We want a folding push walker in the shape of a robot, with an activity panel on its chest and a talking head. It's for children of 10 to 36 months. A seated baby plays with the panel, which needs things to turn, slide, open and spin, and later the child stands up and pushes the robot along. Parents tell us that walkers don't fit behind a door or in the car, so folding matters. We plan 50,000 a year, and it should leave the factory at 12 euros or less, packed.

The grip should be 38 to 48 cm above the floor, and the open walker no more than 50 cm long. Keep 25 cm clear across the space where the child steps. Folded, it must go into a carton of 60 x 43 x 15 cm inside. Keep it under 2.4 kg with batteries. It has to carry a child of 22.7 kg who climbs onto the body, and take 120 N pressing down on the grip or on the panel. It will be dropped, dribbled on and run into furniture, indoors. We sell under ASTM F963: whatever lets it fold must need at least 45 N, and small parts and batteries must stay out of reach. Power is two AA cells (LR6, 14.5 x 50.5 mm).

We do our own plastics, assembly and packing, with a toolroom. Our regular suppliers cover sheet metal, tube, wire goods, springs, turned parts, blow-moulded and foam parts, wood, textiles, circuit boards and print.

The designer's answer:

**What the child does to it**

Three loads matter. A 22.7 kg child on the body is 223 N. A toddler hanging on the grip is 120 N, and the same load can land on the panel. I add a sideways knock of 90 N at a rear wheel, because this toy will hit door frames.

Something 45 cm long and 44 cm high can't go into a carton 15 cm deep, so the frame itself has to fold. Nothing needs a motor.

**The robot is its own frame**

One layout is a flat wheeled base with the robot standing on it. The base and the upright then both need structure, and the robot is extra weight. I make the robot the frame: the torso is the front member of an A, with wheels at its foot, and the arms are the rear legs.

A crossbar between the rear wheels would stiffen the legs, but it would lie where the child steps. Without it there are 287 mm clear between the hands. The price is that each leg needs its own lock and must take side knocks alone.

Both members are 254 mm from shoulder to axle and slope at 45 degrees. At 35 degrees the walker would be 2 x 254 x cos 35 + 90 = 506 mm long, over the limit. At 60 degrees the grip would stand at 491 mm, also over. At 45 degrees the length is 449 mm and the grip's centre is 429 mm up.

The handle leans 30 degrees from the torso's plane. In that plane, its grip would be only 10 mm ahead of the rear axle. Leaning, it is 70 mm ahead, so weight on it falls well inside the wheelbase.

Folded, the legs lie beside the front wheels. The rear wheels are therefore on a 340 mm track and the front ones on 230 mm, which leaves about 8 mm between hub cap and hand.

**A shoulder that can't creep**

The wheels roll, so the floor can't hold the A together. With 223 N over the shoulders, each rear wheel carries 56 N at 180 mm, which is 10 N m per shoulder. A friction joint of 30 mm radius would need 10 / (0.2 x 0.03) = 1,670 N of clamping. I use a positive lock.

Each leg has an acetal hub with a 60 mm journal, running in two walls of the torso, and a flange trapped behind them. A four-lobed acetal piece slides in cross-shaped windows of the torso and reaches 5 mm into four channels of the hub. Four lobes repeat every 90 degrees, which is exactly the fold, so the same piece locks the leg open and folded. At a mean radius of 20 mm each lobe carries 125 N on about 58 mm², or 2.2 MPa. With the child's whole weight back at the grip, it is 90 N a wheel, 16 N m and 3.5 MPa. The torso's windows, in two 2.6 mm walls, bear about the same; PP yields near 30 MPa and acetal near 60.

A button in the shoulder pushes the lobes out. The spring has 2 mm wire, 18 mm outside and 3.25 active coils, about 10.5 N/mm. The leg comes free when the spring is 5.9 mm short of its free length: 62 N. Four coils would give 8.5 N/mm and 50 N, but a spring 10 % soft and 0.6 mm short would then let go at 5.3 x 7.65 = 41 N, below the 45 N asked for. Lugs in the torso meet notches in the flange one degree past each end, so a leg can't splay while its button is held.

**Legs and wheels**

Each leg is two PP shells. The outer one has a ladder of 1.4 mm ribs that crosses the seam and leads side loads into the shoulder drum. It is symmetrical, and the hub's notches are centred on the leg, so one set of moulds makes left and right. The price aim decides that.

The four wheels are alike too: 90 x 37 mm, two PP halves and three screws. The front pair turns on a 6 mm steel rod. If the child stands on the foot, each front wheel takes 112 N, 11.8 mm outside its support: 1,320 N mm on 21.2 mm³, or 62 MPa, which mild steel, yielding at 235 MPa, takes easily. Each rear wheel turns on a knurled pin pressed into both cheeks of the hand. The hand's opening follows the tyre at 3.2 mm to keep fingers out.

At the front, the rounded torso and the tyre would leave a wedge wider than 5 mm, which takes a finger. A lip on the torso's foot closes it, half on each shell. It follows the tyre's shoulder and tread at 3.2 to 4 mm and ends at the wheel's middle, 28 mm inside the folded hands, so the legs still pass.

**Handle, ears and neck**

The handle is two PP halves. Through each ear goes an acetal lock, a tapered hexagon 20 mm across flats that snaps into the head. Its sockets are 0.2 mm tight, and the screws beside them go in last and draw them shut, so the handle doesn't rattle. The 120 N puts 31 N across the handle, or 2 N m on each ear.

The head has a neck that reaches down into the torso. Grip load presses it on a rib, with a lever of 94 mm. Two screws 68 mm further down hold the tail: 166 N, or 83 N each.

**A panel of toys without loose parts**

Three gears of 44 mm over the teeth sit 38.5 mm apart and have eight peg teeth each. A clicking knob, a clicking slider, a flap, a two-page book, a disc and a ball with beads fill the rest. The beads are 6 mm, so the ball is welded. Gears and knob are screwed from behind, inside the torso. Four pillars of the torso's back end 0.2 mm under the panel and take the 120 N.

**Voice and power stay in the head**

Speaker, boards, keys and cells are all in the head, so no wire crosses a leg or handle joint. Eyes and mouth are key caps with lamps behind them. Two cells give 3 V and sag, so a converter makes 5 V for the lamps. Peaks of about 0.42 A pass a 0.5 A resettable fuse. The cells have a two-way plug and the speaker a three-way one, so they can't be swapped. The leads to face and speaker lie in loops, which lets the head be opened before they are unplugged.

**Materials and moulds at 50,000 a year**

At this volume the plastic pieces are injection moulded, with 2 to 2.5 mm walls in the big shells, draft, and parting on the seams.

- PP for torso, legs, handle and wheels: it is cheap, light and survives drops. The price aim decides this.
- ABS for head, panel and toys: it shrinks less, which helps where gears, lenses and boards must fit.
- PC for the lenses and the clear ball.
- Acetal for hubs, locks and click springs, which slide or flex.

The pins are headed from wire and knurled, the front axle is cut from wire, and all are zinc plated. Lock springs are coiled stainless steel. Cells, speaker, switch, key pads, plugs and screws are bought.

**Building and opening it**

Wheels, legs, handle, ball, panel and head are built separately. The panel is screwed into the torso front. Head, legs and axle are then laid in from behind, where ramps press the lock springs in, and the back closes on them with twelve screws, and two more into the neck. Front wheels follow, then the handle with its ear locks and last screws, then cells and door. Everything opens again with a screwdriver, except the snapped hub caps, the pressed pins, the push nuts and the welded ball.

**Check against the brief**

- Grip height 38 to 48 cm: met, 429 mm.
- Open length 50 cm: met, 449 mm.
- Stepping room 25 cm: met, 287 mm.
- Carton 60 x 43 x 15 cm: met, 534 x 386 x 134 mm folded.
- Mass 2.4 kg: met, 1.95 kg with cells.
- Child of 22.7 kg: lock and axle hold by the figures above; the whole frame is to be tested.
- 120 N on grip and panel: to be tested.
- Release at 45 N or more: to be tested; 5.9 x 10.5 = 62 N nominal, and still 5.3 x 9.45 = 50 N from a spring that is 10 % soft and 0.6 mm short. Rate and length must be checked on delivery, to hold them within that. It is also a firm push for a parent, twice.
- ASTM F963 as a whole: to be tested, including drops, small parts and finger access at all four wheels.
- Dribble: not shown. The grille opens onto the speaker, and the gaps round eyes and mouth lead toward the face board. No seal or board coating is in the model yet; one must be chosen and tested.
- Two AA cells behind a screwed door: met, 50.5 x 29 x 14.5 mm of cells in 55 x 30.4 x 14.6 mm.
- 12 euros: not costed; material, bought parts, moulds, assembly with 95 screws and packing must be added up before release. PP shells, shared legs and wheels, and hand-moved joints serve it.

The weakest spot is the leg under a side knock. I estimate 24 MPa at 90 N, which is high for PP, and it needs a test before the moulds are hardened. If the leg whitens or cracks, the ladder's 1.4 mm ribs must be thickened.

design.py (build123d, millimetres) builds the pieces and their assembly, and ends with product, the parts list, where each made piece names the folder of its shop programs. Its other words: bodies: what moves as one, the first standing still; joins: how the copies of a body hold; joints: a tree, each at 0 in the pose drawn; flexible: thin and springy; rattles: tumbles in a closed room; stops: copies that meet at the end of a range; couples: gears, screws, belts and cables; rolls: how it runs on the floor; springs: their two ends; cables: drawn only; order: each copy with the way it comes from, and how far; show: about six seconds of the product at work; along: threaded on before the wire is fixed; bends: pressed aside as the other moves; carries: the load of its use; yearly: how many are made in a year; spec: the ratings, loads, sizes and flows of such a product. Part 1 of 3:

FILE: design.py
"""A robot-shaped folding push walker with an activity panel and a talking head."""

from functools import cache
from math import acos, atan2, cos, degrees, pi, radians, sin, tan

from build123d import *


# Torso, panel and head share one frame: X across, Y up the slope, Z out of the chest, origin between the shoulders.
# Back shells are drawn with their outside toward +Z and turned over when placed.

# ---- Stance
SLOPE = 45  # of torso and legs to the floor
FOLD = 90  # swing of a leg
REACH = 254  # shoulder to either axle
WHEEL_R, WHEEL_HALF = 45, 18.5
FRONT_WHEEL_X, LEG_X = 115, 170

# ---- Moulding and screws
WALL, THIN, DRAFT, LEAST_DRAFT = 2.5, 2, 0.7, 0.55
PLAY = 0.3
POST_R, PILOT_R, CLEAR_R = 3.25, 1.2, 1.65  # for 2.9 mm tapping screws
SMALL_POST_R, SMALL_PILOT_R, SMALL_CLEAR_R = 2.4, 0.9, 1.2  # for 2.2 mm tapping screws
WELL_R, WELL_FLOOR, SPIGOT = 3.7, 2, 3  # in legs and handle a post goes so far into its well
SEAT_PLAY, FLOAT, COARSE_CLEAR_R = 0.05, 0.5, 1.8  # one round seat and one slot locate such shells; the other posts float, and their screws have coarse holes
ROOT, RIB_ROOT = 1, 0.6  # inside corners between walls, and at the foot of ribs and bosses
GATE_ROOM, SHUT_OFF = 0.7, 5  # room for the vestige of a gate; draft of edges along which cavity and core shut
LIP, LIP_H = 1.15, 2  # step joint between shells

# ---- Torso; outlines are the right half
SHIELD = [(0, 25), (45, 25), (82, 20), (112, 0), (132, -35), (139, -78), (137, -118), (126, -160), (103, -198), (72, -233), (38, -252), (0, -258)]
PANEL = [(0, 1), (45, 0), (78, -6), (99, -19), (109, -41), (112, -70), (109, -105), (100, -140), (85, -172), (62, -202), (34, -221), (0, -227)]
CHEST_H, SPINE_H = 27.5, 31.5  # depth of the front shell and the back
SHOULDER_R, SHOULDER_X, SHOULDER_LONG, SHOULDER_BLEND = 38, 149, 72, 5
FOOT_X, FOOT_R, FOOT_EDGE, FOOT_BLEND = 92.5, 17, 4, 5
COLLAR_X, COLLAR_R = 95.8, 15
FRONT_GUARD = 22  # degrees that the lips over the front tyres reach to either side of the seam
AXLE_R, AXLE_HALF, AXLE_LEAD, WASHER_T = 3, 130.5, 0.5, 1.6
SADDLES = (35, 80)
SHOULDER_SCREWS, SIDE_SCREWS = [(62, 10), (96, 10), (124, -52)], [(122, -128), (94, -186), (72, -240)]
TORSO_SCREWS = SHOULDER_SCREWS + SIDE_SCREWS
RIB, NECK_RIB_Y, CROSS_RIBS, TAIL_RIB_H = 1.8, 10, (-70, -141), 10
PILLARS, PILLAR_W = list(zip((38, 27), CROSS_RIBS)), 11  # they back the panel
TORSO_JOINT = 6  # height at which wells meet posts
PANEL_SCREWS = [(66, -14), (98, -102), (72, -168)]
PANEL_JOINT, LEDGE = 14, 5
NECK_X, NECK_H, NECK_END = 52, 13, -66
NECK_SCREWS, NECK_RIBS, NECK_RIB = [(30, -58)], (8, 43), 1.6

# ---- Shoulder lock
JOURNAL_R, FLANGE_R, FLANGE_T, HUB_X, HUB_L = 30, 33.3, 4, 128.5, 45
HUB_SCREW_R, HUB_KEY_R, HUB_KEY_W = 19.5, 26.5, 3.6
HUB_GATE, HUB_GATE_D = (8, 0), 2.5  # on its end wall
HUB_KEYS = (11, 16, 11, 16)  # lengths: the hub seats only with its notches along the leg
LOBE_R, LOBE_W, LOCK_CORE_R, LOCK_X, LOCK_L = 26.5, 12, 13, 116, 17.5
LOCK_WALLS, LOCK_WALL_T, LOCK_LEAD, LOBE_CORNER = (119, 126), 2.6, 0.6, 1.5
STOP_NOTCH, STOP_SWING = 50, 1  # degrees: half a notch of the flange, and how far the lock's lobes bear before the stop does
SPRING_D, SPRING_WIRE, SPRING_L, SPRING_FREE, SPRING_COILS = 18, 2, 25, 26.5, 3.25  # 16 N at rest, 62 N to free a leg (ASTM F963: 45 N)
SPRING_RAMP, SPRING_BUTTRESSES = 2, (-2, -11)
SPRING_X = LOCK_X + LOCK_L - WALL - SPRING_L
STROKE = 6

# ---- Leg: Y runs from shoulder to wheel, Z outward from the seam
DRUM_TOP, DRUM_LOW, DRUM_EDGE, DRUM_BLEND = 22, -20.5, 6, 3
BUTTON_R, BUTTON_TOP, DISH_R = 24.7, 23, 12.5
WEB_Z = HUB_X + HUB_L - LEG_X  # underside of the button's well
STEM_Z = WEB_Z - WALL
BULGE_Y, BULGE_R, BULGE_H, BULGE_BLEND = 30, 36, 18, 4
SHANK, SHANK_H = [(32, 40), (27.5, 81), (25.5, 122), (27, 163), (31, 204)], 14  # half width and Y
HAND, HAND_R, HAND_EDGE, HAND_BLEND = [(46, 186), (62, 305)], 40, 10, 7
HAND_OUT, HAND_IN = 23, 26.5
FINGERS = [(70, 238), (25, 262), (0, 294)]
MARKS, MARK_SIZE = (111, 142), (14, 26)
LEG_SCREWS, LEG_JOINT = [(19, 47), (-19, 47), (0, 127), (17, 186), (-17, 186)], 6
LEG_RIB, LEG_RIB_X, LEG_RIB_LOW, LEG_CROSS_RIBS = 1.4, 9.5, -11, (66, 92, 118, 146, 174)
DRUM_RIBS, HAND_WALL_Y, GUARD_GAP = (*range(0, 360, 30), 75, 105), REACH - WHEEL_R - 4, 3.2
CHEEK_RIBS, CHEEK_RIB_Z = (-90, -58, -20, 200, 238), 20
PIN_OUT, PIN_IN, PIN_BOSS_R = HAND_OUT - WALL - 0.3, HAND_IN - WALL - 0.3, 5.5  # ends of the rear pin
REAR_PIN_TIGHT = 0.1  # and its knurls stand 0.1 a side higher still

# ---- Wheel
TYRE_EDGE, TREADS, WHEEL_WALL = 6, 30, 2.5
WHEEL_BORE_R, WHEEL_HUB_END, WHEEL_POCKET_R = 3.35, 10, 6.4  # the bore's draft leaves 6.3 at its narrow end
PIN_BOSS_Z = WHEEL_HUB_END + 0.4
NOSE_X, NOSE_R = FRONT_WHEEL_X - WHEEL_HUB_END - 0.2 - WASHER_T, 5.7  # the torso reaches into the wheel's pocket
WHEEL_SCREW_R, WHEEL_JOINT = 33, 7
CAP_R, CAP_CATCH, CAP_SEAT = 18.6, 9, 5

# ---- Head
HEAD_X, HEAD_Y, HEAD_UP, HEAD_DOWN = 107, 97, 95, 76
FACE_H, BACK_H, BACK_FLAT, HEAD_WALL = 46, 35, 31.5, 2.4
EAR_Y, EAR_X, EAR_R, EAR_BLEND = 107, 107.2, 24.5, 4
MASK = [(0, 124), (17, 127), (32, 139), (45, 155), (57, 163), (70, 158), (83, 144), (92, 123), (94, 101), (89, 78), (75, 58), (55, 46), (29, 41), (0, 40)]
GRILLE = [(0, 197), (14, 196), (21, 188), (25, 177), (28, 166), (23, 157), (12, 151), (0, 150)]
GRILLE_T, GRILLE_RINGS = 1.6, [(0, 0, 1), (4.5, 2.7, 6), (9, 5.3, 12), (13, 7.8, 14)]
EYE, EYE_R, EYE_TOP, EYE_DOME, EYE_TILT, EYE_FLUTE = (51, 97), 21.7, 43.8, 98, 11.5, 2.5
MOUTH_Y, MOUTH_END, MOUTH_W = 56, (26, 60.5), 15.5
LENS_WALL, LENS_FLANGE, KEY_TRAVEL = 1.8, 1.5, 0.8
GUIDE_PLAY, GUIDE_DRAFT = 0.4, 1  # of the mask's guides round the lenses
RIM_SCREWS, EAR_SCREWS, HEAD_JOINT = [(42, 170), (63, 41)], [(87, 84), (85, 130)], 4
HEAD_SCREWS = RIM_SCREWS + EAR_SCREWS
MASK_SCREWS, MASK_JOINT = [(71, 151), (44, 48)], 14.5
GATE_TAB_W, GATE_TAB_Z = 10, 28
SPEAKER_Y, SPEAKER_R, SPEAKER_Z, SPEAKER_H, CLAMP_X = 167, 14.5, 14, 5, 21
CLAMP_DRAW = 0.4  # the grille's bosses end short of the clamp, which springs onto the speaker

# ---- Electrics
BOARD_T, KEY_H = 1.6, 5
FACE_BOARD = [(20, 46), (56, 60), (66, 97), (66, 110)]
FACE_BOARD_TOP, FACE_BOARD_SCREWS, FACE_SOCKET = 25, [(50, 66), (17, 80)], (0, 100)
KEYS = [(-EYE[0], EYE[1]), EYE, (0, MOUTH_Y)]
KEY_PILLARS, KEY_PILLAR_W, KEY_PILLAR_TURN, PILLAR_ROOT = [EYE, (20, MOUTH_Y - 2)], 14, 45, 0.5
KEY_PIP_X, KEY_PIP_R, KEY_GAP, KEY_PRELOAD = 5.5, 0.8, 0.6, 0.2
LENS_SEAT = FACE_BOARD_TOP + KEY_TRAVEL + LENS_FLANGE
SOUND_BOARD, SOUND_BOARD_Y, SOUND_BOARD_Z, SOUND_BOARD_SCREWS = (56, 28), 145, 23.8, [(23, 137)]
SUPPLY_SOCKET, SPEAKER_SOCKET, LINK_SOCKET = (-20, 153), (20, 153), (0, 153)
SWITCH_Y, SWITCH_H, SWITCH_TRAVEL = 137, 3.5, 2
BAY_Y, BAY, BAY_FLOOR, CELL_Y = 98, (55, 30.4), 14, 7.5  # takes two AA cells (IEC LR6, 14.5 x 50.5)
CELL_L, CELL_R = 50.3, 7.2
CONTACT_X, CONTACT_W, CONTACT_SLOT, CONTACT_BARB, STUD = 28.5, 11, 1.2, 0.25, 2
DOOR, DOOR_SLIDE, DOOR_TONGUE_X, DOOR_SCREW_Y = (66, 51), 2.5, 18, BAY_Y + 21
INSERT_SINK, INSERT_L = 4, 4  # the captive screw's washer rises in the room over the insert
INSERT_D, INSERT_FLANGE_D, INSERT_FLANGE_T = 4, 5.6, 0.6  # set from inside the head, so that the screw draws its flange onto the boss

# ---- Handle: origin on the ear axis, Y toward the grip
HANDLE_LEAN = 30
ARCH = [(0, 133), (30, 131), (60, 124), (86, 108), (104, 83), (114, 53), (117.8, 25), (118, 5)]
GRIP_W, ARM_W, HANDLE_T = 26, 20, 25
CUP_X, CUP_END, CUP_R, CUP_BLEND = EAR_X + 0.3, 134.5, 23.5, 3
EAR_CAP_R, EAR_CAP_X, EAR_GATE_FLAT = 12.5, 132.6, 0.3
EAR_WALLS, CUP_WALLS = (94, 99.7), (118.5, 127, EAR_CAP_X - 1.3)
EAR_WALL_T, EAR_BOX = 2.2, 30
HEX_AF, HEX_TAPER, HEX_TIGHT = 20, 0.5, 0.2  # the screws beside the sockets go in last and draw them shut on the ear lock
HEX_BORE, CATCH_X, PRONG_W, PRONG_Z, PRONG_TIP = 14.4, 77, 7, 8.7, 70.5
ARCH_SCREWS, CUP_SCREWS = (0.12, 0.26, 0.42, 0.58, 0.74, 0.88), [(CUP_WALLS[0], 15.5), (CUP_WALLS[0], -15.5)]  # shares of the arch
ARCH_LOCATORS = (1, 4)  # which of these posts locate
GRIP_RIBS, GRIP_PITCH = 13, 10

# ---- Panel and toys
PANEL_TOP, MOUND_BLEND = 27, 3
PANEL_LOW = PANEL_TOP - THIN
GEAR_Y, GEAR_PITCH, GEAR_R, GEAR_ROOT, TEETH = -40, 38.5, 22, 13.5, 8
GEAR_FLOOR, GEAR_TOP, GEAR_DOME, GEAR_GRIP = 22, 28.5, 32, 43
SPINDLE_R, SPINDLE_END = 3.25, 16.6
KNOB, KNOB_R, KNOB_SEAT, KNOB_TOP, KNOB_WING = (87, -53), 14.5, 28.5, 44, 7
CLICK_Z, CLICK_H, CLICK_R, CLICKS, KNOB_FLATS = 15.5, 3.5, 11, 15, 5
NOTCH_R, NOTCH_OUT = 2.6, 2.2  # of click wheel and rack
LEAF_L, LEAF_T, LEAF_TAIL, LEAF_GAP, LEAF_TURN = 22, 1.4, 8, 2.3, -15
SLOT, SLOT_R, SLOT_W, SLOT_MID = (-50, -53), 40, 4.6, 181
SLIDER_SWING, SLIDER_AT, TONGUE, RACK_R = 26, 205, 6, 44
SLIDER = (32, 20, 15)
BACKER_R, BACKER_PIN_R, BACKER_PIN_H, BACKER_PLAY = SLOT_R - 5, 1.5, 3, 0.2  # the backer's inner edge, and the pin that it runs along
FLAP_Y, FLAP_Z, FLAP_R, FLAP_BAR_R, FLAP_LUG = -84, 32.5, 23, 3.6, 7
FLAP_LOW, FLAP_OPEN = 30, 158
FLAP_VENT_R, FLAP_VENTS = 15.5, [(4, 3.4), (13.5, 6)]  # each row's distance from the middle, and its width
BOOK_Y, BOOK_Z, PAGE, PAGE_T, SPINE_R, BOOK_LUG = -182, 37.5, (50, 29), 3, 5, 10
FLAP_PIN_R, BOOK_PIN_R, PIN_LEAD, PIN_TIGHT = 1.5, 2, 0.3, 0.03
BOWL, BOWL_Z, BOWL_R, CRATER_R, CRATER_TOP = (64, -115), 23, 23.5, 31.5, 31
BALL_R, DISC_R, TRUNNION_R, BEAD_R = 21.5, 22.5, 2, 3
BALL_STEP, DIRECTOR_H, DIRECTOR_W, FLASH_GAP = 1.2, 0.4, 0.5, 0.1  # the ball's weld joint
KEEPER_R, KEEPER_TURN, KEEPER_Z = 32.5, 60, 17

CUT, KEEP = Mode.SUBTRACT, Mode.INTERSECT
SIDES = (-1, 1)


# ---------------------------------------------------------------- Drafted features


def both(points):
    """The points and their mirror images in X."""
    return [(s * x, y) for x, y in points for s in SIDES]


def polar(r, angle, at=(0, 0)):
    return at[0] + r * cos(radians(angle)), at[1] + r * sin(radians(angle))


def lean(height, draft=DRAFT):
    return abs(height) * tan(radians(draft))


def pin(r, z0, z1, at=(0, 0), draft=DRAFT):
    """A round of radius r at z0, which narrows toward z1 (widens, with a negative draft)."""
    plane = Plane((*at, z0), x_dir=(1, 0, 0), z_dir=(0, 0, z1 - z0))
    if not draft:
        return Solid.make_cylinder(r, abs(z1 - z0), plane)
    return Solid.make_cone(r, r - lean(z1 - z0, draft), abs(z1 - z0), plane)


def bar(lx, ly, z0, z1, at=(0, 0), turn=0, draft=DRAFT):
    """A block of lx by ly at z0, drafted like a pin."""
    d, up = lean(z1 - z0, draft), 1 if z1 > z0 else -1
    wedge = Solid.make_wedge(lx, abs(z1 - z0), ly, d, d, lx - d, ly - d)
    return Pos(*at, z0) * Rot(0, 0, turn) * Rot(90 * up, 0, 0) * Pos(-lx / 2, 0, -ly / 2) * wedge


def prism(sketch, z0, z1, draft=DRAFT):
    """The sketch at z0, extruded to z1 with draft."""
    with BuildPart() as p:
        extrude(sketch, abs(z1 - z0), dir=(0, 0, 1))
    solid = p.solid()
    if draft:
        solid = solid.draft([f for f in solid.faces() if abs(f.normal_at().Z) < 0.5], Plane.XY, draft)
    return Pos(0, 0, z0) * (solid if z1 > z0 else solid.mirror(Plane.XY))


def rod(r, x0, x1, y=0, z=0):
    """A cylinder along X."""
    return Solid.make_cylinder(r, x1 - x0, Plane((x0, y, z), x_dir=(0, 0, -1), z_dir=(1, 0, 0)))


def turned(profile, rounds=()):
    """A profile of (r, z) corners revolved about Z; rounds are (corner's number, radius)."""
    with BuildPart() as p:
        with BuildSketch(Plane.XZ) as s:
            add(Face(Wire.make_polygon(profile)))
            for k, r in rounds:
                fillet(s.vertices().sort_by_distance(profile[k])[0], r)
        revolve(axis=Axis.Z)
    return p.part


def pillow(sketch, height, edge, wall=0, draft=2):
    """The sketch raised with a rounded top edge; with a wall, the room inside it."""
    with BuildSketch() as s:
        add(sketch)
        if wall:
            offset(amount=-wall, kind=Kind.INTERSECTION)
    with BuildPart() as p:
        extrude(s.sketch, height - wall, dir=(0, 0, 1), taper=draft)
        fillet(p.faces().sort_by(Axis.Z)[-1].edges(), edge - wall)
    return p.part


def hood(width, length, z0, z1, edge, at=(0, 0), turn=0):
    """An arch across X, of that length in Y, with drafted ends and rounded edges."""
    r = min(width / 2 - 1, z1 - z0 - 1)
    with BuildPart() as p:
        add(bar(width, length, z0, z1, draft=2))
        fillet([e for e in p.edges().group_by(Axis.Z)[-1] if abs(e.center().X) > 0.1], r)
        ends = [f for f in p.faces().filter_by(GeomType.PLANE) if abs(f.normal_at().Y) > 0.9]
        fillet([e for f in ends for e in f.edges() if e.center().Z > z0 + 0.01], edge)
    return Pos(*at) * Rot(0, 0, turn) * p.part


def upper(shape):
    """What lies above the seam."""
    return shape.split(Plane.XY, keep=Keep.TOP)


def hollowed(skin, *others):
    """The shell between a skin and its room, with what stands on it across the seam, closed by its rim."""
    floors = [[f for f in s.faces().filter_by(Plane.XY) if abs(f.center().Z) < 0.01] for s in (skin, *others)]
    rim = Sketch(floors[0]) - sum(floors[1:], [])
    return Solid(Shell([f for s, floor in zip((skin, *others), floors) for f in s.faces() if f not in floor] + rim.faces()))


def creases(part):
    """The edges above the seam in which the last feature met the rest."""
    return [e for e in part.edges(Select.NEW) if e.center().Z > 1]


def pocket(sketch, z0, z1, draft=DRAFT):
    """What a core forms: the sketch at z0, extruded to z1 with draft, where its edges are rounded."""
    with BuildPart() as p:
        add(prism(sketch, z0, z1, draft))
        fillet(p.edges().filter_by_position(Axis.Z, z1 - 0.01, z1 + 0.01), ROOT)
    return p.part


def roof(shape, at):
    """The height of a solid over a point."""
    return max(p.Z for p, _ in shape.find_intersection_points(Axis((*at, 0), (0, 0, 1))))


def post(at, z0, z1, r=POST_R):
    """A screw boss whose face is at z0 and whose root is toward z1."""
    return pin(r, z0, z1, at, -DRAFT)


def pilot(at, z0, z1, r=PILOT_R):
    """The hole in a boss, with a lead-in and draft."""
    up = 1 if z1 > z0 else -1
    return Pos(*at, z0) * turned([(0, -up * 0.01), (r + 0.4, -up * 0.01), (r, up * 0.5), (r - lean(z1 - z0, LEAST_DRAFT), z1 - z0), (0, z1 - z0)])


def well(at, z0, z1):
    """The outside of a screw well, whose floor is at z0."""
    return post(at, z0, z1, WELL_R + THIN)


def well_bore(at, z0, z1, clear_r=CLEAR_R):
    """The room for a screw's head or a boss, and the hole through the well's floor."""
    floor = z0 + WELL_FLOOR
    return Pos(*at) * turned([(0, z0 - 0.5), (clear_r, z0 - 0.5), (clear_r, floor), (WELL_R, floor), (WELL_R + lean(z1 - floor), z1), (0, z1)])


def well_socket(at, z0, play=FLOAT):
    """The seat, with a lead-in, for a post that ends on a well's floor at z0."""
    r, mouth = POST_R + play, z0 - SPIGOT
    return Pos(*at) * turned([(0, mouth - 0.1), (r + 0.6, mouth - 0.1), (r + lean(SPIGOT), mouth + 0.5), (r, z0), (0, z0)])


def well_slot(at, z0, turn):
    """Such a seat that holds its post across that direction, and lets it float along it."""
    with BuildSketch() as s:
        SlotCenterToCenter(2 * FLOAT, 2 * (POST_R + SEAT_PLAY), rotation=turn)
    with BuildPart() as p:
        add(prism(s.sketch, z0, z0 - SPIGOT - 0.1, -DRAFT))
        add(prism(s.sketch, z0 - SPIGOT + 0.55, z0 - SPIGOT - 0.1, -45))
    return Pos(*at) * p.part


def pillars(places, width, z, draft, shift):
    """Cross-shaped pillars from the seam to z."""
    return [bar(width, RIB, 0, z, (x, y - by), turn, draft) for x, y in both(places) for turn, by in ((0, 0), (90, shift))]


# ---------------------------------------------------------------- Free outlines


def outline(half, count=56):
    """Even points round a smooth symmetric outline, clockwise from the top."""
    curve = Edge.make_spline([Vector(p) for p in half + [(-x, y) for x, y in half[-2:0:-1]]], periodic=True)
    return [curve.position_at(k / count) for k in range(count)]


def squircle(angle, n):
    """A point on a rounded square: n = 2 is a circle."""
    c, s = cos(radians(angle)), sin(radians(angle))
    r = (abs(c) ** n + abs(s) ** n) ** (-1 / n)
    return r * c, r * s


def inset(points, by):
    ways = [(b - a).normalized() for a, b in zip(points[-1:] + points[:-1], points[1:] + points[:1])]
    return [p + Vector(w.Y, -w.X) * by for p, w in zip(points, ways)]


def loop(points, z=0):
    return Wire([Edge.make_spline([p + Vector(0, 0, z) for p in points], periodic=True, parameters=list(range(len(points) + 1)))])


def fence(points, by, z0, z1, draft=0):
    """The outline, set in by so much at z0, extruded to z1 with draft."""
    points = points[3:] + points[:3]
    return Solid.make_loft([loop(inset(points, by), z0), loop(inset(points, by + lean(z1 - z0, draft)), z1)], ruled=True)


def step_joint(plan, wall, tongue, gap=0.15):
    """The tongue on one shell's rim, or the rebate for it in the other's. plan(by, z0, z1) is the rim set in by so much."""
    if tongue:
        return plan(LIP + gap, -LIP_H, 0) - plan(wall - 0.1, -LIP_H - 1, 1)
    return plan(LIP, -1, LIP_H + 0.2) - plan(wall + 0.5, -2, LIP_H + 1)


# ---------------------------------------------------------------- Skins: the outside, or with a wall the room inside


@cache
def torso_skin(height, wall):
    rim, crown = inset(outline(SHIELD), wall), inset(outline(PANEL), 2)
    bolster = [squircle(a, 2.3) for a in range(4, 77, 9)]
    (c0, s0), (c1, s1) = bolster[0], bolster[-1]
    rings = [loop([b + (a - b) * ((c - c1) / (c0 - c1)) for a, b in zip(rim, crown)], (height - wall) * (s - s0) / (s1 - s0)) for c, s in bolster]
    with BuildPart() as shoulder:
        with BuildSketch():
            with BuildLine():
                arc = [(SHOULDER_X - (SHOULDER_LONG - wall) * sin(radians(a)), (SHOULDER_R - wall) * cos(radians(a))) for a in range(-2, 71, 9)]
                Spline(arc)
                Polyline(arc[-1], (arc[-1][0], 0), (arc[0][0], 0), arc[0])
            make_face()
        revolve(axis=Axis.X, revolution_arc=180)
        add(bar(2 * (SHOULDER_X - wall), 200, 0, 50), mode=KEEP)
    r = FOOT_R - wall
    with BuildPart() as foot:
        with BuildSketch(Plane.YZ):
            with BuildLine():
                RadiusArc((-REACH - r, 0), (-REACH, r), r)
                Polyline((-REACH, r), (-REACH + 62, r), (-REACH + 62, 0), (-REACH - r, 0))
            make_face()
        extrude(amount=FOOT_X + 1, both=True)
        add(bar(2 * (FOOT_X - wall), 600, 0, 50, draft=2), mode=KEEP)
        fillet([e for e in foot.edges() if abs(e.center().X) > 50 and e.center().Z > 1 and e.center().Y < -REACH + 50], FOOT_EDGE - wall)
    with BuildPart() as collar:
        add(rod(COLLAR_R - wall, -COLLAR_X - 1, COLLAR_X + 1, -REACH))
        add(bar(2 * (COLLAR_X - wall), 600, 0, 50), mode=KEEP)
        if not wall:
            add(rod(NOSE_R, -NOSE_X - 1, NOSE_X + 1, -REACH) & bar(2 * NOSE_X, 600, 0, 50))
    with BuildPart() as p:
        add(Solid.make_loft(rings))
        add([shoulder.part, shoulder.part.mirror(Plane.YZ)])
        if not wall:
            fillet(creases(p), SHOULDER_BLEND)
        add(foot.part)
        if not wall:
            fillet(creases(p), FOOT_BLEND)
        add(collar.part)
    return p.part


def head_section(u, wall):
    """Lowest and highest Y, and the share of the full height, at the share u of the head's half width."""
    full = lambda n: (1 - abs(u) ** n) ** (1 / n)
    return HEAD_Y - (HEAD_DOWN - wall) * full(2.7), HEAD_Y + (HEAD_UP - wall) * full(2.3), full(2.25)


@cache
def dome(height, wall):
    """Half of the head, lofted from ear to ear."""
    rings = []
    for k in range(-10, 11):
        u = squircle(8.3 * k, 2.4)[1]
        low, high, share = head_section(u, wall)
        spots = [squircle(a, 2.25) for a in range(-90, 270, 12)]
        rings.append(loop([Vector(u * (HEAD_X - wall), HEAD_Y + c * (high - low) / 2 + c * c * ((high + low) / 2 - HEAD_Y), s * share * (height - wall)) for c, s in spots]))
    return upper(Solid.make_loft(rings))


@cache
def head_skin(height, wall):
    with BuildPart() as ears:
        add(rod(EAR_R - wall, -EAR_X - 1, EAR_X + 1, EAR_Y))
        add(bar(2 * (EAR_X - wall), 400, 0, 50), mode=KEEP)
    with BuildPart() as neck:
        add(bar(2 * (NECK_X - wall), 40 - NECK_END - 2 * wall, 0, NECK_H - wall, (0, 20 + NECK_END / 2), draft=1))
        if wall:
            fillet([e for e in neck.edges() if e.center().Z > 1 and e.center().Y < 30], ROOT)
    with BuildPart() as p:
        add(dome(height, wall))
        add(ears.part)
        if not wall:
            fillet(creases(p), EAR_BLEND)
        add(neck.part)
        fillet([e for e in creases(p) if wall or e.center().Z > NECK_H - 1], ROOT + wall / 2)
        if height == BACK_H:
            split(bisect_by=Plane.XY.offset(BACK_FLAT - wall), keep=Keep.BOTTOM)
    return p.part


@cache
def leg_skin(hand_h, wall):
    """Bulge, shank and hand of half a leg."""
    with BuildSketch() as hand:
        Polygon(HAND[0], HAND[1], (-HAND[1][0], HAND[1][1]), (-HAND[0][0], HAND[0][1]), align=None)
        fillet(hand.vertices().group_by(Axis.Y)[0], HAND_R)
        fillet(hand.vertices().group_by(Axis.Y)[-1], HAND_R / 2)
    r, h = BULGE_R - wall, BULGE_H - wall
    spots = [squircle(a, 4) for a in range(-90, 270, 10)]
    shank = Solid.make_loft([loop([Vector(c * (x - wall), y, s * (SHANK_H - wall)) for c, s in spots]) for x, y in SHANK])
    with BuildPart() as p:
        add(Pos(0, BULGE_Y) * turned([(0, 0), (r, 0), (r - lean(h, 3), h), (0, h)], [(2, 10 - wall)]))
        add(upper(shank))
        fillet(creases(p), BULGE_BLEND + wall)
        add(pillow(hand.sketch, hand_h, HAND_EDGE, wall, 4))
        fillet(creases(p), HAND_BLEND + wall)
    return p.part


def drum_skin():
    r = SHOULDER_R
    return turned([(0, DRUM_LOW), (r - lean(DRUM_LOW), DRUM_LOW), (r, 0), (r - lean(DRUM_TOP, 1.5), DRUM_TOP), (0, DRUM_TOP)], [(3, DRUM_EDGE)])


def finger_cut():
    """What is open beyond the hand's single pointed finger."""
    with BuildSketch() as s:
        Polygon(*[(-x, y) for x, y in FINGERS[:-1]], *FINGERS[::-1], (FINGERS[0][0], 320), (-FINGERS[0][0], 320), align=None)
        fillet([v for v in s.vertices() if abs(v.X) < 30], 20)
    return prism(s.sketch, 40, -3, 1)


def finger_guard():
    """A lip round the hand's opening follows the tyre's tread, shoulder and flank, and keeps the gap under 5 mm"""
    r, h = WHEEL_R + GUARD_GAP, WHEEL_HALF + GUARD_GAP
    return Pos(0, -WALL) * finger_cut() - Pos(0, REACH) * turned([(0, -5), (r + lean(5, 2.5), -5), (r - lean(h, 2.5), h), (0, h)], [(2, TYRE_EDGE + GUARD_GAP)])


def arch():
    return Edge.make_spline([Vector(-x, y) for x, y in ARCH[:0:-1]] + [Vector(p) for p in ARCH])


@cache
def handle_skin(wall):
    path, rings = arch(), []
    for k in range(25):
        at, way = path.position_at(k / 24), path.tangent_at(k / 24)
        across = Vector(-way.Y, way.X) * ((ARM_W + (GRIP_W - ARM_W) * sin(pi * k / 24) ** 2) / 2 - wall)
        rings.append(loop([at + across * c + Vector(0, 0, s * (HANDLE_T / 2 - wall)) for c, s in (squircle(a, 2.2) for a in range(-90, 270, 20))]))
    with BuildPart() as cup:
        with BuildSketch():
            with BuildLine():
                r, end = CUP_R - wall, CUP_END - wall
                Polyline((end, EAR_CAP_R + 0.8 - wall / 2), (end, 0), (CUP_X, 0), (CUP_X, r), (CUP_X + 12, r))
                TangentArc((CUP_X + 12, r), (end, EAR_CAP_R + 0.8 - wall / 2), tangent=(1, 0))
            make_face()
        revolve(axis=Axis.X, revolution_arc=180)
        add(bar(CUP_END - CUP_X - 2 * wall, 80, 0, 40, ((CUP_X + CUP_END) / 2, 0)), mode=KEEP)
    with BuildPart() as p:
        add(upper(Solid.make_loft(rings)))
        add([cup.part, cup.part.mirror(Plane.YZ)])
        if not wall:
            fillet(creases(p), CUP_BLEND)
    return p.part


def tyre(wall):
    r, h = WHEEL_R - wall, WHEEL_HALF - wall
    return turned([(0, 0), (r, 0), (r - lean(h, 2.5), h), (0, h)], [(2, TYRE_EDGE - wall)])


# ---------------------------------------------------------------- Torso


def cross_window(half_r, half_w, core_r, x0, x1):
    """Half of the lock piece's outline, as a window through walls across X."""
    at = ((x0 + x1) / 2, 0)
    lead_in = bar(x1 - x0 + 1, 2 * half_r + 1.8, -0.1, 1.5, at, draft=35)
    return [bar(x1 - x0, 2 * half_r, -1, half_w, at), bar(x1 - x0, 2 * half_w + 0.6, -1, half_r, at, draft=LEAST_DRAFT), rod(core_r, x0, x1), lead_in]


def stop_lug(side):
    """It stands in a notch of the right hub's flange, toward that side of Y: a radial face stops splaying, an upright one folding."""
    r, splay, y = JOURNAL_R + 0.5, 90 - STOP_NOTCH + STOP_SWING, FLANGE_R * sin(radians(FOLD - STOP_NOTCH + STOP_SWING))
    corners = [polar(r, degrees(acos(y / r))), polar(r, splay), polar(40, splay), (y - lean(20), 41)]
    with BuildPart() as p:
        with BuildSketch(Plane.YZ.offset(HUB_X + FLANGE_T / 2)):
            Polygon(*[(side * u, v) for u, v in corners[::side]], align=None)
        extrude(amount=FLANGE_T, both=True)
    return p.part


def torso_ribs(stop_side):
    """Walls that both shells have"""
    ribs = [bar(RIB, 40, 0, 34, at, draft=-DRAFT) for at in both([(x, -REACH - 9) for x in SADDLES])]
    ribs.append(bar(2 * SPRING_X - THIN, RIB, 0, 40, (0, NECK_RIB_Y), draft=-DRAFT))
    for s in SIDES:
        ribs += [bar(LOCK_WALL_T, 84, 0, 40, (s * x, 0), draft=-LEAST_DRAFT) for x in (*LOCK_WALLS, HUB_X + FLANGE_T + 1.9)]
        ribs += [bar(LOCK_WALLS[1] - LOCK_WALLS[0], 3, 0, 40, (s * sum(LOCK_WALLS) / 2, side * y), draft=-LEAST_DRAFT) for side in SIDES for y in (LOBE_W / 2 + 1.2, LOBE_R - 2)]
        ribs.append(bar(LOCK_WALL_T, 25, 0, 40, (s * (SPRING_X - LOCK_WALL_T / 2), 0), draft=-LEAST_DRAFT))
        ribs += [bar(12, 1.5, 1, 40, (s * (SPRING_X - 8), y), draft=-LEAST_DRAFT) for y in SPRING_BUTTRESSES]
        ribs += [bar(4, 1.8, 0, 40, (s * (SPRING_X + 1.2), side * (SPRING_D / 2 + 1.4)), draft=-LEAST_DRAFT) for side in SIDES]
        ribs.append(bar(4, 1.8, SPRING_D / 2 + PLAY, 40, (s * (SPRING_X + 1.2), 0), draft=-LEAST_DRAFT))
    return ribs + [stop_lug(stop_side), stop_lug(stop_side).mirror(Plane.YZ)]


def torso_openings():
    """Journals, lock windows, ramps that press the springs in as the legs go down, axle seats and the neck's notch."""
    shoulder = [rod(JOURNAL_R + 0.2, HUB_X + FLANGE_T, SHOULDER_X + 1), bar(6, SPRING_D + 0.6, -0.1, 6, (SPRING_X - SPRING_RAMP + 3, 0), draft=22)]
    shoulder += cross_window(LOBE_R + PLAY, LOBE_W / 2 + 0.15, LOCK_CORE_R + PLAY, LOCK_WALLS[0] - 3, HUB_X - 0.3)
    neck = bar(2 * NECK_X + 0.5, 32, 0, NECK_H + 0.1, (0, 20))
    return [*shoulder, *(s.mirror(Plane.YZ) for s in shoulder), rod(AXLE_R + 0.05, -AXLE_HALF, AXLE_HALF, -REACH), neck]


def torso_lip(tongue):
    ring = step_joint(lambda by, z0, z1: fence(outline(SHIELD), by, z0, z1), WALL, tongue)
    return [ring & bar(50, 150, -5, 5, (s * 125, -122), draft=0) for s in SIDES]


def front_guards():
    """Half of a lip over each front tyre: it follows shoulder and tread from the foot to the wheel's middle, and keeps the gap under 5 mm"""
    x, r = at = (FRONT_WHEEL_X - WHEEL_HALF + TYRE_EDGE, WHEEL_R - TYRE_EDGE)
    near, far = TYRE_EDGE + GUARD_GAP, TYRE_EDGE + GUARD_GAP + WALL
    with BuildPart() as p:
        with BuildSketch() as s:
            with BuildLine():
                ThreePointArc((x - far, r), polar(far, 135, at), (x, r + far))
                Polyline((x, r + far), (FRONT_WHEEL_X, r + far), (FRONT_WHEEL_X, r + near), (x, r + near))
                ThreePointArc((x, r + near), polar(near, 135, at), (x - near, r))
                Line((x - near, r), (x - far, r))
            make_face()
            fillet(s.vertices().group_by(Axis.X)[-1], 1)
        revolve(axis=Axis.X, revolution_arc=FRONT_GUARD)
    guard = Pos(0, -REACH) * p.part
    return [guard, guard.mirror(Plane.YZ)]


def make_torso_front():
    inside, edge = torso_skin(CHEST_H, WALL), outline(PANEL)
    with BuildPart() as fittings:
        add(torso_ribs(1))
        add([pin(WELL_R + THIN + 0.6, -1, TORSO_JOINT, at) for at in both(SHOULDER_SCREWS[:2])], mode=CUT)  # room for the back's wells
        add([post(at, TORSO_JOINT, 40) for at in both(TORSO_SCREWS)] + [well(at, PANEL_JOINT - WELL_FLOOR, 40) for at in both(PANEL_SCREWS)])
        add(fence(edge, -WALL, PANEL_LOW - THIN, 32, -DRAFT))  # ledge for the panel
        add([well_bore(at, PANEL_JOINT - WELL_FLOOR, 41) for at in both(PANEL_SCREWS)] + [pilot(at, TORSO_JOINT, 41) for at in both(TORSO_SCREWS)], mode=CUT)
    with BuildPart() as room:
        add(inside)
        add(fittings.part, mode=CUT)
    with BuildSketch() as opening:  # its ears carry the wells for the panel's bosses
        Polygon(*[(p.X, p.Y) for p in inset(edge, LEDGE)[::-2]], align=None)
        for x, y in both(PANEL_SCREWS):
            way = 90 if y > GEAR_Y else 0 if x > 0 else 180
            with Locations(polar(12, way, (x, y))):
                SlotCenterToCenter(24, 15, rotation=way, mode=CUT)
    with BuildPart() as p:
        add(hollowed(torso_skin(CHEST_H, 0), room.part))
        add(front_guards())
        add([fence(edge, -PLAY, PANEL_LOW, 32, -1), prism(opening.sketch, PANEL_LOW - 3, PANEL_LOW + 1, 0)], mode=CUT)
        add(torso_openings() + torso_lip(False), mode=CUT)
    return p.part


def make_torso_back():
    """Screw wells, ribs that take the neck's moment, and pillars under the panel"""
    low, tail = SPINE_H - WALL - 6, CROSS_RIBS[0]
    with BuildPart() as fittings:
        add(torso_ribs(-1))
        add([well(at, -TORSO_JOINT, 40) for at in both(TORSO_SCREWS)] + [well(at, NECK_H, 40) for at in both(NECK_SCREWS)])
        add([bar(300, RIB, 0, 34, (0, y), draft=-LEAST_DRAFT) for y in CROSS_RIBS] + pillars(PILLARS, PILLAR_W, 34, -LEAST_DRAFT, 3))
        add([bar(RIB, NECK_RIB_Y - tail, NECK_H + PLAY, 34, (x, (NECK_RIB_Y + tail) / 2), draft=-DRAFT) for x, _ in both(NECK_SCREWS)])
        add([bar(1.4, 230, low, 34, (x, -106), draft=-1) for x in (-50, 50)])
    with BuildPart() as room:
        add(torso_skin(SPINE_H, WALL))
        add(fittings.part, mode=CUT)
    with BuildPart() as upstands:
        add([bar(220, RIB, 0, -TAIL_RIB_H, (0, tail), draft=LEAST_DRAFT), *pillars(PILLARS, PILLAR_W, 0.2 - PANEL_LOW, LEAST_DRAFT, 3)])
        add([well(at, -TORSO_JOINT, 0) for at in both(TORSO_SCREWS)] + torso_lip(True))
    with BuildPart() as p:
        add(hollowed(torso_skin(SPINE_H, 0), room.part, upstands.part))
        add(front_guards())
        add([well_bore(at, -TORSO_JOINT, 40) for at in both(TORSO_SCREWS)] + [well_bore(at, NECK_H, 40) for at in both(NECK_SCREWS)] + torso_openings(), mode=CUT)
    return p.part


def steel_rod(r, length, lead):
    """Along Z, about its middle."""
    with BuildPart() as p:
        Cylinder(r, length)
        chamfer(p.edges().filter_by(GeomType.CIRCLE), lead)
    return p.part


def make_front_axle():
    return steel_rod(AXLE_R, 2 * AXLE_HALF, AXLE_LEAD)


def make_rear_pin():
    """Cross-knurled at both ends and pressed into both cheeks, which it ties together"""
    return steel_rod(AXLE_R, PIN_OUT + PIN_IN, AXLE_LEAD)


# ---------------------------------------------------------------- Legs and shoulder locks

HUB_SCREWS = [polar(HUB_SCREW_R, 45 + 90 * k) for k in range(4)]


def leg_lip(tongue):
    def plan(by, z0, z1):
        with BuildSketch() as s:
            with BuildLine():
                sides = [[(side * (x - by), y) for x, y in SHANK] for side in SIDES]
                for points in sides:
                    Spline(points)
                Line(sides[0][0], sides[1][0])
                Line(sides[0][-1], sides[1][-1])
            make_face()
        return prism(s.sketch, z0, z1, 0)

    return step_joint(plan, WALL, tongue) & bar(80, 110, -5, 5, (0, 125), draft=0)


def leg_marks():
    """Two shallow diamonds on the shank."""
    w, length = MARK_SIZE
    with BuildSketch() as s:
        Polygon((0, -length / 2), (w / 2, 0), (0, length / 2), (-w / 2, 0), align=None)
        fillet(s.vertices(), 2)
    return [Pos(0, y) * prism(s.sketch, SHANK_H + 0.5, SHANK_H - 0.5, 30) for y in MARKS]


def pin_boss(end):
    """Blind boss for the rear pin, and its tight hole with a lead-in"""
    z, r = PIN_BOSS_Z, AXLE_R - REAR_PIN_TIGHT / 2
    hole = turned([(0, z - 0.1), (r + 0.6, z - 0.1), (r, z + 0.5), (r, end + 0.3), (0, end + 0.3)])
    return post((0, REACH), z, 40, PIN_BOSS_R), Pos(0, REACH) * hole


def hand_wall():
    """A wall across the hand, ahead of the wheel, roots the cheek"""
    return bar(120, LEG_RIB, 0, 30, (0, HAND_WALL_Y), draft=-LEAST_DRAFT)


def leg_ladder():
    """Ribs of the outer shell, as deep as both shells, carry side loads from the hand into the drum"""
    ends = ((-LEG_RIB_X, HAND_WALL_Y - 0.3), (0, LEG_CROSS_RIBS[2]), (LEG_RIB_X, HAND_WALL_Y - 0.3))
    low, bulge_end = WALL + 0.5 - BULGE_H, BULGE_Y + BULGE_R - 6
    with BuildPart() as p:
        add([bar(LEG_RIB, end - BULGE_Y, low, 30, (x, (end + BULGE_Y) / 2), draft=-LEAST_DRAFT) for x, end in ends])
        add([bar(2 * LEG_RIB_X, LEG_RIB, low, 30, (0, y), draft=-LEAST_DRAFT) for y in LEG_CROSS_RIBS])
        with BuildSketch(Plane.YZ):  # they fill the bulge's depth at the drum, and the shank's beyond
            Polygon((SHOULDER_R, low - 1), (REACH, low - 1), (REACH, LEG_RIB_LOW), (bulge_end, LEG_RIB_LOW), (SHOULDER_R + 2, low), align=None)
        extrude(amount=20, both=True, mode=CUT)
    return p.part


def hub_keys(z0, z1, play=0):
    return [bar(length + play, HUB_KEY_W + play, z0, z1, polar(HUB_KEY_R - length / 2, 90 * k), 90 * k) for k, length in enumerate(HUB_KEYS)]


def make_leg_outer():
    inside, r, floor = leg_skin(HAND_OUT, WALL), SHOULDER_R - 2.1, WEB_Z + WALL
    boss, pin_hole = pin_boss(PIN_OUT)
    with BuildPart() as room:
        add(inside)
        add([post((0, 0), 0, 40, SHOULDER_R), boss, finger_guard(), *(post(at, -LEG_JOINT, 30) for at in LEG_SCREWS)], mode=CUT)
        add([leg_ladder(), hand_wall()], mode=CUT)
    with BuildPart() as drum_ribs:  # they bear on the hub's journal
        add([bar(12, LEG_RIB, DRUM_LOW + 1, 30, polar(32, a), a, -LEAST_DRAFT) for a in DRUM_RIBS])
        add(pin(JOURNAL_R + 0.05, HUB_X + FLANGE_T - LEG_X, WEB_Z + 1, draft=LEAST_DRAFT), mode=CUT)
    with BuildPart() as drum_room:
        add(turned([(0, DRUM_LOW), (r, DRUM_LOW), (r - lean(40, 1), DRUM_TOP - WALL), (0, DRUM_TOP - WALL)], [(2, 3)]))
        add([pin(BUTTON_R + 2.8, WEB_Z, 30, draft=-DRAFT), drum_ribs.part, *hub_keys(WEB_Z, WEB_Z - 2.3)], mode=CUT)
    with BuildPart() as p:
        add(leg_skin(HAND_OUT, 0))
        add(drum_skin())
        fillet(creases(p), DRUM_BLEND)
        add([leg_ladder().split(Plane.XY, keep=Keep.BOTTOM), *(post(at, -LEG_JOINT, 0) for at in LEG_SCREWS)])
        add([room.part, drum_room.part], mode=CUT)
        add([finger_cut(), pin_hole, *leg_marks(), *(pilot(at, -LEG_JOINT, roof(inside, at)) for at in LEG_SCREWS)], mode=CUT)
        add(pin(BUTTON_R + 0.35, floor, 30, draft=-1), mode=CUT)
        add([pin(4, 0, 10, draft=0), *(pin(CLEAR_R, 0, 10, at, 0) for at in HUB_SCREWS)], mode=CUT)
        add(pin(HUB_GATE[0] + HUB_GATE_D / 2 + GATE_ROOM, WEB_Z - 0.1, WEB_Z + GATE_ROOM), mode=CUT)  # clears the hub's gate either way round
        add(leg_lip(False), mode=CUT)
    return p.part


def make_leg_inner():
    boss, pin_hole = pin_boss(PIN_IN)
    with BuildPart() as cheek_ribs:
        add([bar(70, 1.5, CHEEK_RIB_Z, 30, polar(35, a, (0, REACH)), a, -DRAFT) for a in CHEEK_RIBS])
        split(bisect_by=Plane.XZ.offset(-HAND_WALL_Y), keep=Keep.BOTTOM)
        add(hand_wall())
        add([bar(LEG_RIB + 1, 9, -1, 0.3 - LEG_RIB_LOW, (s * LEG_RIB_X, HAND_WALL_Y)) for s in SIDES], mode=CUT)  # for the outer shell's ribs
    with BuildPart() as room:
        add(leg_skin(HAND_IN, WALL))
        add([boss, finger_guard(), cheek_ribs.part, *(well(at, LEG_JOINT - SPIGOT, 30) for at in LEG_SCREWS)], mode=CUT)
    with BuildPart() as p:
        add(leg_skin(HAND_IN, 0))
        add(room.part, mode=CUT)
        add(pin(SHOULDER_R + PLAY, -1, 30, draft=-DRAFT), mode=CUT)
        add([finger_cut(), pin_hole, *leg_marks(), *(well_bore(at, LEG_JOINT, 30, COARSE_CLEAR_R) for at in LEG_SCREWS)], mode=CUT)
        # the rear pin and the slot in line with it locate the shells
        add([well_socket(at, LEG_JOINT) if at[0] else well_slot(at, LEG_JOINT, 90) for at in LEG_SCREWS], mode=CUT)
        add(leg_lip(True))
    return p.part


def lobes(r, width, core_r, corner=0):
    with BuildSketch() as s:
        Rectangle(2 * r, width)
        Rectangle(width, 2 * r)
        Circle(core_r)
        if corner:
            fillet(s.vertices(), corner)
    return s.sketch


def make_shoulder_hub():
    """Journal, flange and four lock channels; Z = 0 is the flange's face toward the torso"""
    bore, top, side = JOURNAL_R - 2.1, HUB_L - WALL, LOBE_W / 2 + 0.2
    with BuildSketch() as channels:
        add(lobes(40, 2 * side, LOCK_CORE_R + 0.4))
        Circle(bore, mode=KEEP)
        fillet(channels.vertices(), LOBE_CORNER)
    with BuildSketch() as cells:
        Circle(bore)
        add(lobes(40, 2 * side + 2 * THIN, LOCK_CORE_R + 2), mode=CUT)
        fillet(cells.vertices(), LOBE_CORNER)
    notch = prism(sector(JOURNAL_R + 0.2, 40, STOP_NOTCH), -1, FLANGE_T + 1, 0)  # centred on the leg, so that one leg suits both sides
    with BuildPart() as p:
        add(pin(JOURNAL_R, FLANGE_T, HUB_L, draft=LEAST_DRAFT))
        chamfer(p.edges().group_by(Axis.Z)[-1], 0.6)
        add(pin(FLANGE_R, FLANGE_T, 0))
        fillet(p.edges().filter_by_position(Axis.Z, FLANGE_T - 0.1, FLANGE_T + 0.1).sort_by(SortBy.RADIUS)[0], RIB_ROOT)
        add([Rot(0, 0, s * 90) * notch for s in SIDES], mode=CUT)
        add([pocket(face, 0, top, LEAST_DRAFT) for face in channels.faces() + cells.faces()], mode=CUT)
        add([post(at, top - 6, top + 1, 3) for at in HUB_SCREWS])
        fillet(creases(p), RIB_ROOT)
        add([pilot(at, HUB_L, top - 7) for at in HUB_SCREWS], mode=CUT)
        add(hub_keys(HUB_L + 1, top - 1, 0.15), mode=CUT)
        add(pin(4, top - 1, HUB_L + 1, draft=0), mode=CUT)
    return p.part

def make_lock_piece():
    """Four lobes, a cup with a spigot that grips the spring, and a stem to the button; Z = 0 is its open end"""
    tip, seat = LEG_X + STEM_Z - LOCK_X, LOCK_L - WALL
    with BuildPart() as p:
        add(prism(lobes(LOBE_R, LOBE_W, LOCK_CORE_R, ROOT), 0, LOCK_L, LEAST_DRAFT))
        chamfer(p.faces().sort_by(Axis.Z)[-1].edges(), LOCK_LEAD)
        add(pin(6.4, LOCK_L - 1, tip))
        fillet(creases(p), ROOT)
        add(pocket(lobes(LOBE_R - THIN, LOBE_W - 2 * THIN, SPRING_D / 2 + 1.2, LOBE_CORNER), 0, seat), mode=CUT)
        add(pin(SPRING_D / 2 - SPRING_WIRE + 0.04, seat, seat - 4, draft=2) - pin(5.4, seat - 5, seat + 1))
        add(pin(4.3, seat - 1, tip - WELL_FLOOR), mode=CUT)
        fillet(p.edges().filter_by_position(Axis.Z, tip - WELL_FLOOR - 0.1, tip - WELL_FLOOR + 0.1), ROOT)
        add(pin(CLEAR_R, tip - 3, tip + 1, draft=0), mode=CUT)
    return p.part


def make_button():
    low, top, r = WEB_Z + WALL + STROKE, BUTTON_TOP, BUTTON_R
    with BuildPart() as p:
        with BuildSketch(Plane.XZ) as s:
            with BuildLine():
                Polyline((0, top - 4), (DISH_R, top - 2.2), (r - 2.3, top - 2.2), (r - 1.9, low), (r, low), (r - 0.2, top), (DISH_R, top))
                TangentArc((0, top - 2), (DISH_R, top), tangent=(1, 0))
                Line((0, top - 2), (0, top - 4))
            make_face()
            fillet(s.vertices().sort_by_distance((r, top))[0], 2)
            fillet(s.vertices().sort_by_distance((r - 2.3, top - 2.2))[0], ROOT)
        revolve(axis=Axis.Z)
        add(post((0, 0), STEM_Z, top - 3, 3.4))
        fillet(creases(p), ROOT)
        add(pilot((0, 0), STEM_Z, top - 4), mode=CUT)
    return p.part


def make_lock_spring():
    with BuildPart() as p:
        with BuildSketch():
            Circle(SPRING_D / 2)
            Circle(SPRING_D / 2 - SPRING_WIRE, mode=CUT)
        extrude(amount=SPRING_L)
    return p.part


# ---------------------------------------------------------------- Wheels

WHEEL_SCREWS = [polar(WHEEL_SCREW_R, 90 + 120 * k) for k in range(3)]


def tread(turn):
    """Shallow grooves over the tyre's shoulder."""
    groove = bar(8, 1.5, 5, WHEEL_HALF + 1, (WHEEL_R + 3, 0), draft=-2)
    with BuildPart() as cutter:
        add(groove)
        add(tyre(0.7), mode=CUT)
    return [Rot(0, 0, turn + 360 * k / TREADS) * cutter.part for k in range(TREADS)]


def wheel_lip(tongue):
    return step_joint(lambda by, z0, z1: pin(WHEEL_R - by + 0.15, z0, z1, draft=0), WHEEL_WALL + 0.15, tongue, 0.4)


def make_wheel_outer():
    top = WHEEL_HALF - WHEEL_WALL
    with BuildPart() as p:
        add(tyre(0))
        add(tyre(WHEEL_WALL), mode=CUT)
        add(pin(CAP_R + 1.9, CAP_CATCH, top + 1, draft=-DRAFT))  # collar that the cap catches behind
        add(pin(CAP_R + 0.15, CAP_CATCH - 1, WHEEL_HALF + 1, draft=-DRAFT), mode=CUT)
        add([post(at, -WHEEL_JOINT, top + 1) for at in WHEEL_SCREWS])
        add([pilot(at, -WHEEL_JOINT, top) for at in WHEEL_SCREWS], mode=CUT)
        add(tread(0), mode=CUT)
        add(wheel_lip(False), mode=CUT)
    return p.part


def make_wheel_inner():
    top, spokes = WHEEL_HALF - WHEEL_WALL, range(0, 360, 60)
    with BuildPart() as room:
        add(tyre(WHEEL_WALL))
        add([bar(46, 1.3, 1, top + 1, polar(23, a), a, -LEAST_DRAFT) for a in spokes], mode=CUT)
        add([post((0, 0), WHEEL_HUB_END - THIN, 20, WHEEL_POCKET_R + THIN), *(well(at, WHEEL_JOINT, 20) for at in WHEEL_SCREWS)], mode=CUT)
    with BuildPart() as p:
        add(tyre(0))
        add(room.part, mode=CUT)
        add(post((0, 0), -WHEEL_HUB_END, top + 1, WHEEL_BORE_R + 2))
        add([bar(17, 1.1, -CAP_SEAT, 1, polar(12.5, a), a, -LEAST_DRAFT) for a in spokes])  # seat for the cap
        add(pin(WHEEL_POCKET_R, WHEEL_HUB_END, 20, draft=-DRAFT), mode=CUT)  # for the cheek's boss or the torso's nose
        add([pilot((0, 0), WHEEL_HUB_END, -WHEEL_HUB_END - 1, WHEEL_BORE_R), *(well_bore(at, WHEEL_JOINT, 20) for at in WHEEL_SCREWS)], mode=CUT)
        add(tread(180 / TREADS), mode=CUT)
        add(wheel_lip(True))
    return p.part


def make_hub_cap():
    """Six arms with a barb snap behind the wheel's collar."""
    top, r, barb = WHEEL_HALF + 1.7, CAP_R, CAP_CATCH - 0.1
    with BuildPart() as p:
        with BuildSketch(Plane.XZ) as s:
            with BuildLine():
                Polyline((0, top - 3.3), (r - 4, top - 1.8), (r - 1.7, top - 1.8), (r - 1.3, CAP_SEAT), (r - 0.3, CAP_SEAT), (r + 0.6, barb - 0.6), (r + 0.6, barb), (r, barb), (r - 0.15, top), (r - 3, top))
                TangentArc((0, top - 1.5), (r - 3, top), tangent=(1, 0))
                Line((0, top - 1.5), (0, top - 3.3))
            make_face()
            fillet(s.vertices().sort_by_distance((r, top))[0], 1.5)
        revolve(axis=Axis.Z)
        add([bar(8, 5, CAP_SEAT - 1, top - 3.5, polar(r, a), a, SHUT_OFF) for a in range(30, 360, 60)], mode=CUT)
    return p.part


# ---------------------------------------------------------------- Head


def hex_af(x):
    """The ear lock's size across flats at x."""
    return HEX_AF + 2 * (x - EAR_WALLS[0]) * tan(radians(HEX_TAPER))


def hexagon(x0, x1, tight=0, y=0):
    """The ear lock's tapered hexagon along X, with two corners on the seam; or its socket, so much tighter."""
    with BuildPart() as p:
        for x in (x0, x1):
            with BuildSketch(Plane((x, y, 0), x_dir=(0, 1, 0), z_dir=(1, 0, 0))):
                RegularPolygon((hex_af(x) - tight) / 2, 6, major_radius=False)
        loft(ruled=True)
    return p.part


def head_room(height, end):
    """The room in half of the head, less a box for each ear lock and ribs from the neck up to that Y"""
    with BuildPart() as p:
        add(head_skin(height, HEAD_WALL))
        add([bar(40, EAR_BOX, 0, 45, at, draft=-LEAST_DRAFT) for at in both([(CATCH_X + 20, EAR_Y)])], mode=CUT)
        fillet(creases(p), RIB_ROOT)
        add([bar(NECK_RIB, end - NECK_END, 0, 45, at, draft=-LEAST_DRAFT) for at in both([(x, (end + NECK_END) / 2) for x in NECK_RIBS])], mode=CUT)
        fillet(creases(p), RIB_ROOT)
    return p.part


def ear_cells(height):
    """Three cells core out each box, and leave the walls that hold the ear lock"""
    ear, half, cells = rod(EAR_R - HEAD_WALL, -EAR_X, EAR_X, EAR_Y), EAR_WALL_T / 2, []
    starts, ends = (CATCH_X + EAR_WALL_T, *(x + half for x in EAR_WALLS)), (*(x - half for x in EAR_WALLS), EAR_X - HEAD_WALL)
    for x0, x1, room in zip(starts, ends, (head_skin(height, HEAD_WALL), ear, ear)):
        for at in both([((x0 + x1) / 2, EAR_Y)]):
            with BuildPart() as cell:
                add(bar(x1 - x0, EAR_BOX - 2 * NECK_RIB, 0, 45, at, draft=LEAST_DRAFT))
                add(room, mode=KEEP)
                fillet([e for e in cell.edges() if e.center().Z > 1], RIB_ROOT)
            cells.append(cell.part)
    return cells


def ear_sockets():
    side = [hexagon(EAR_WALLS[0] - 3, EAR_X + 1, HEX_TIGHT, EAR_Y), bar(8, PRONG_W + 1, -1, PRONG_Z + 0.1, (CATCH_X + 1, EAR_Y))]
    return side + [s.mirror(Plane.YZ) for s in side]


def head_lip(tongue):
    def plan(by, z0, z1):
        shares = [squircle(a, 2.4)[1] for a in range(-84, 85, 6)]
        rim = [Vector(u * (HEAD_X - by), head_section(u, by)[1]) for u in shares] + [Vector(u * (HEAD_X - by), head_section(u, by)[0]) for u in shares[::-1]]
        return fence(rim, 0, z0, z1)

    ring = step_joint(plan, HEAD_WALL, tongue)
    return [ring & bar(*size, -5, 5, at, draft=0) for size, at in (((220, 70), (0, 172)), ((50, 50), (-85, 45)), ((50, 50), (85, 45)))]


def mouth_plan(grow):
    with BuildSketch() as s:
        SlotArc(Edge.make_three_point_arc((-MOUTH_END[0], MOUTH_END[1]), (0, MOUTH_Y), MOUTH_END), MOUTH_W + 2 * grow)
    return s.sketch


def mask_tab(at):
    """A tab that reaches from the rim of the mask's window to a screw"""
    way = min((p - Vector(at) for p in outline(MASK, 360)), key=lambda v: v.length)
    turn = degrees(atan2(way.Y, way.X))
    place = (MASK_JOINT - WELL_FLOOR, 50, polar(way.length / 2 - 1, turn, at), turn)
    return bar(way.length + 6.4, 30, *place, -DRAFT) & bar(40, 11, *place, -SHUT_OFF)


def make_head_front():
    inside, speaker = head_skin(FACE_H, HEAD_WALL), (0, SPEAKER_Y)
    with BuildPart() as room:
        add(head_room(FACE_H, 34))
        add([post(at, HEAD_JOINT, 50) for at in both(RIM_SCREWS)] + [post(at, HEAD_WALL - NECK_H, 20) for at in both(NECK_SCREWS)], mode=CUT)
        fillet(creases(room), RIB_ROOT)
        add(pin(SPEAKER_R + 1.6, SPEAKER_Z - 2.5, 50, speaker, -DRAFT), mode=CUT)  # the speaker's seat
        fillet(creases(room), RIB_ROOT)
        add([mask_tab(at) for at in both(MASK_SCREWS + EAR_SCREWS)], mode=CUT)
        add([bar(2, EAR_BOX, 6, 50, at, draft=-SHUT_OFF) for at in both([(EAR_WALLS[0] - 2, EAR_Y)])], mode=CUT)  # gussets where the boxes meet the window
        add([post(at, HEAD_JOINT, MASK_JOINT) for at in both(EAR_SCREWS)], mode=CUT)
        fillet(creases(room), RIB_ROOT)
    with BuildPart() as p:
        add(head_skin(FACE_H, 0))
        add([post(at, HEAD_WALL - NECK_H, 0) for at in both(NECK_SCREWS)])
        add([room.part, *ear_cells(FACE_H)], mode=CUT)
        add([pin(SPEAKER_R - 1, SPEAKER_Z - 1, 55, speaker, -DRAFT), pin(SPEAKER_R + 0.25, SPEAKER_Z - 3, SPEAKER_Z, speaker)], mode=CUT)
        add([pin(POST_R + 0.6, 20, 55, at, 0) for at in both([(CLAMP_X, SPEAKER_Y)])] + [pin(CLEAR_R, 10, MASK_JOINT + 1, at, 0) for at in both(MASK_SCREWS)], mode=CUT)
        add([pilot(at, HEAD_JOINT, roof(inside, at)) for at in both(RIM_SCREWS)] + [pilot(at, HEAD_JOINT, MASK_JOINT - 1) for at in both(EAR_SCREWS)], mode=CUT)
        add([pilot(at, HEAD_WALL - NECK_H, NECK_H - HEAD_WALL) for at in both(NECK_SCREWS)], mode=CUT)
        add(ear_sockets(), mode=CUT)
        add(head_lip(False), mode=CUT)
        add(fence(outline(MASK, 72), -0.1, MASK_JOINT, 55, -LEAST_DRAFT), mode=CUT)
    return p.part


def door_plan(grow, longer=0):
    with BuildSketch() as s:
        with Locations((0, BAY_Y + 0.5 + longer / 2)):
            RectangleRounded(DOOR[0] + 2 * grow, DOOR[1] + 2 * grow + longer, 4 + grow)
    return s.sketch


def key_pillars(z, draft):
    """Crosses with round inside corners, from the seam to z; their arms pass between the key pads' pips."""
    with BuildSketch() as s:
        Rectangle(KEY_PILLAR_W, RIB)
        Rectangle(RIB, KEY_PILLAR_W)
        fillet([v for v in s.vertices() if max(abs(v.X), abs(v.Y)) < RIB], ROOT)
    return [Pos(*at) * Rot(0, 0, KEY_PILLAR_TURN) * prism(s.sketch, 0, z, draft) for at in both(KEY_PILLARS)]
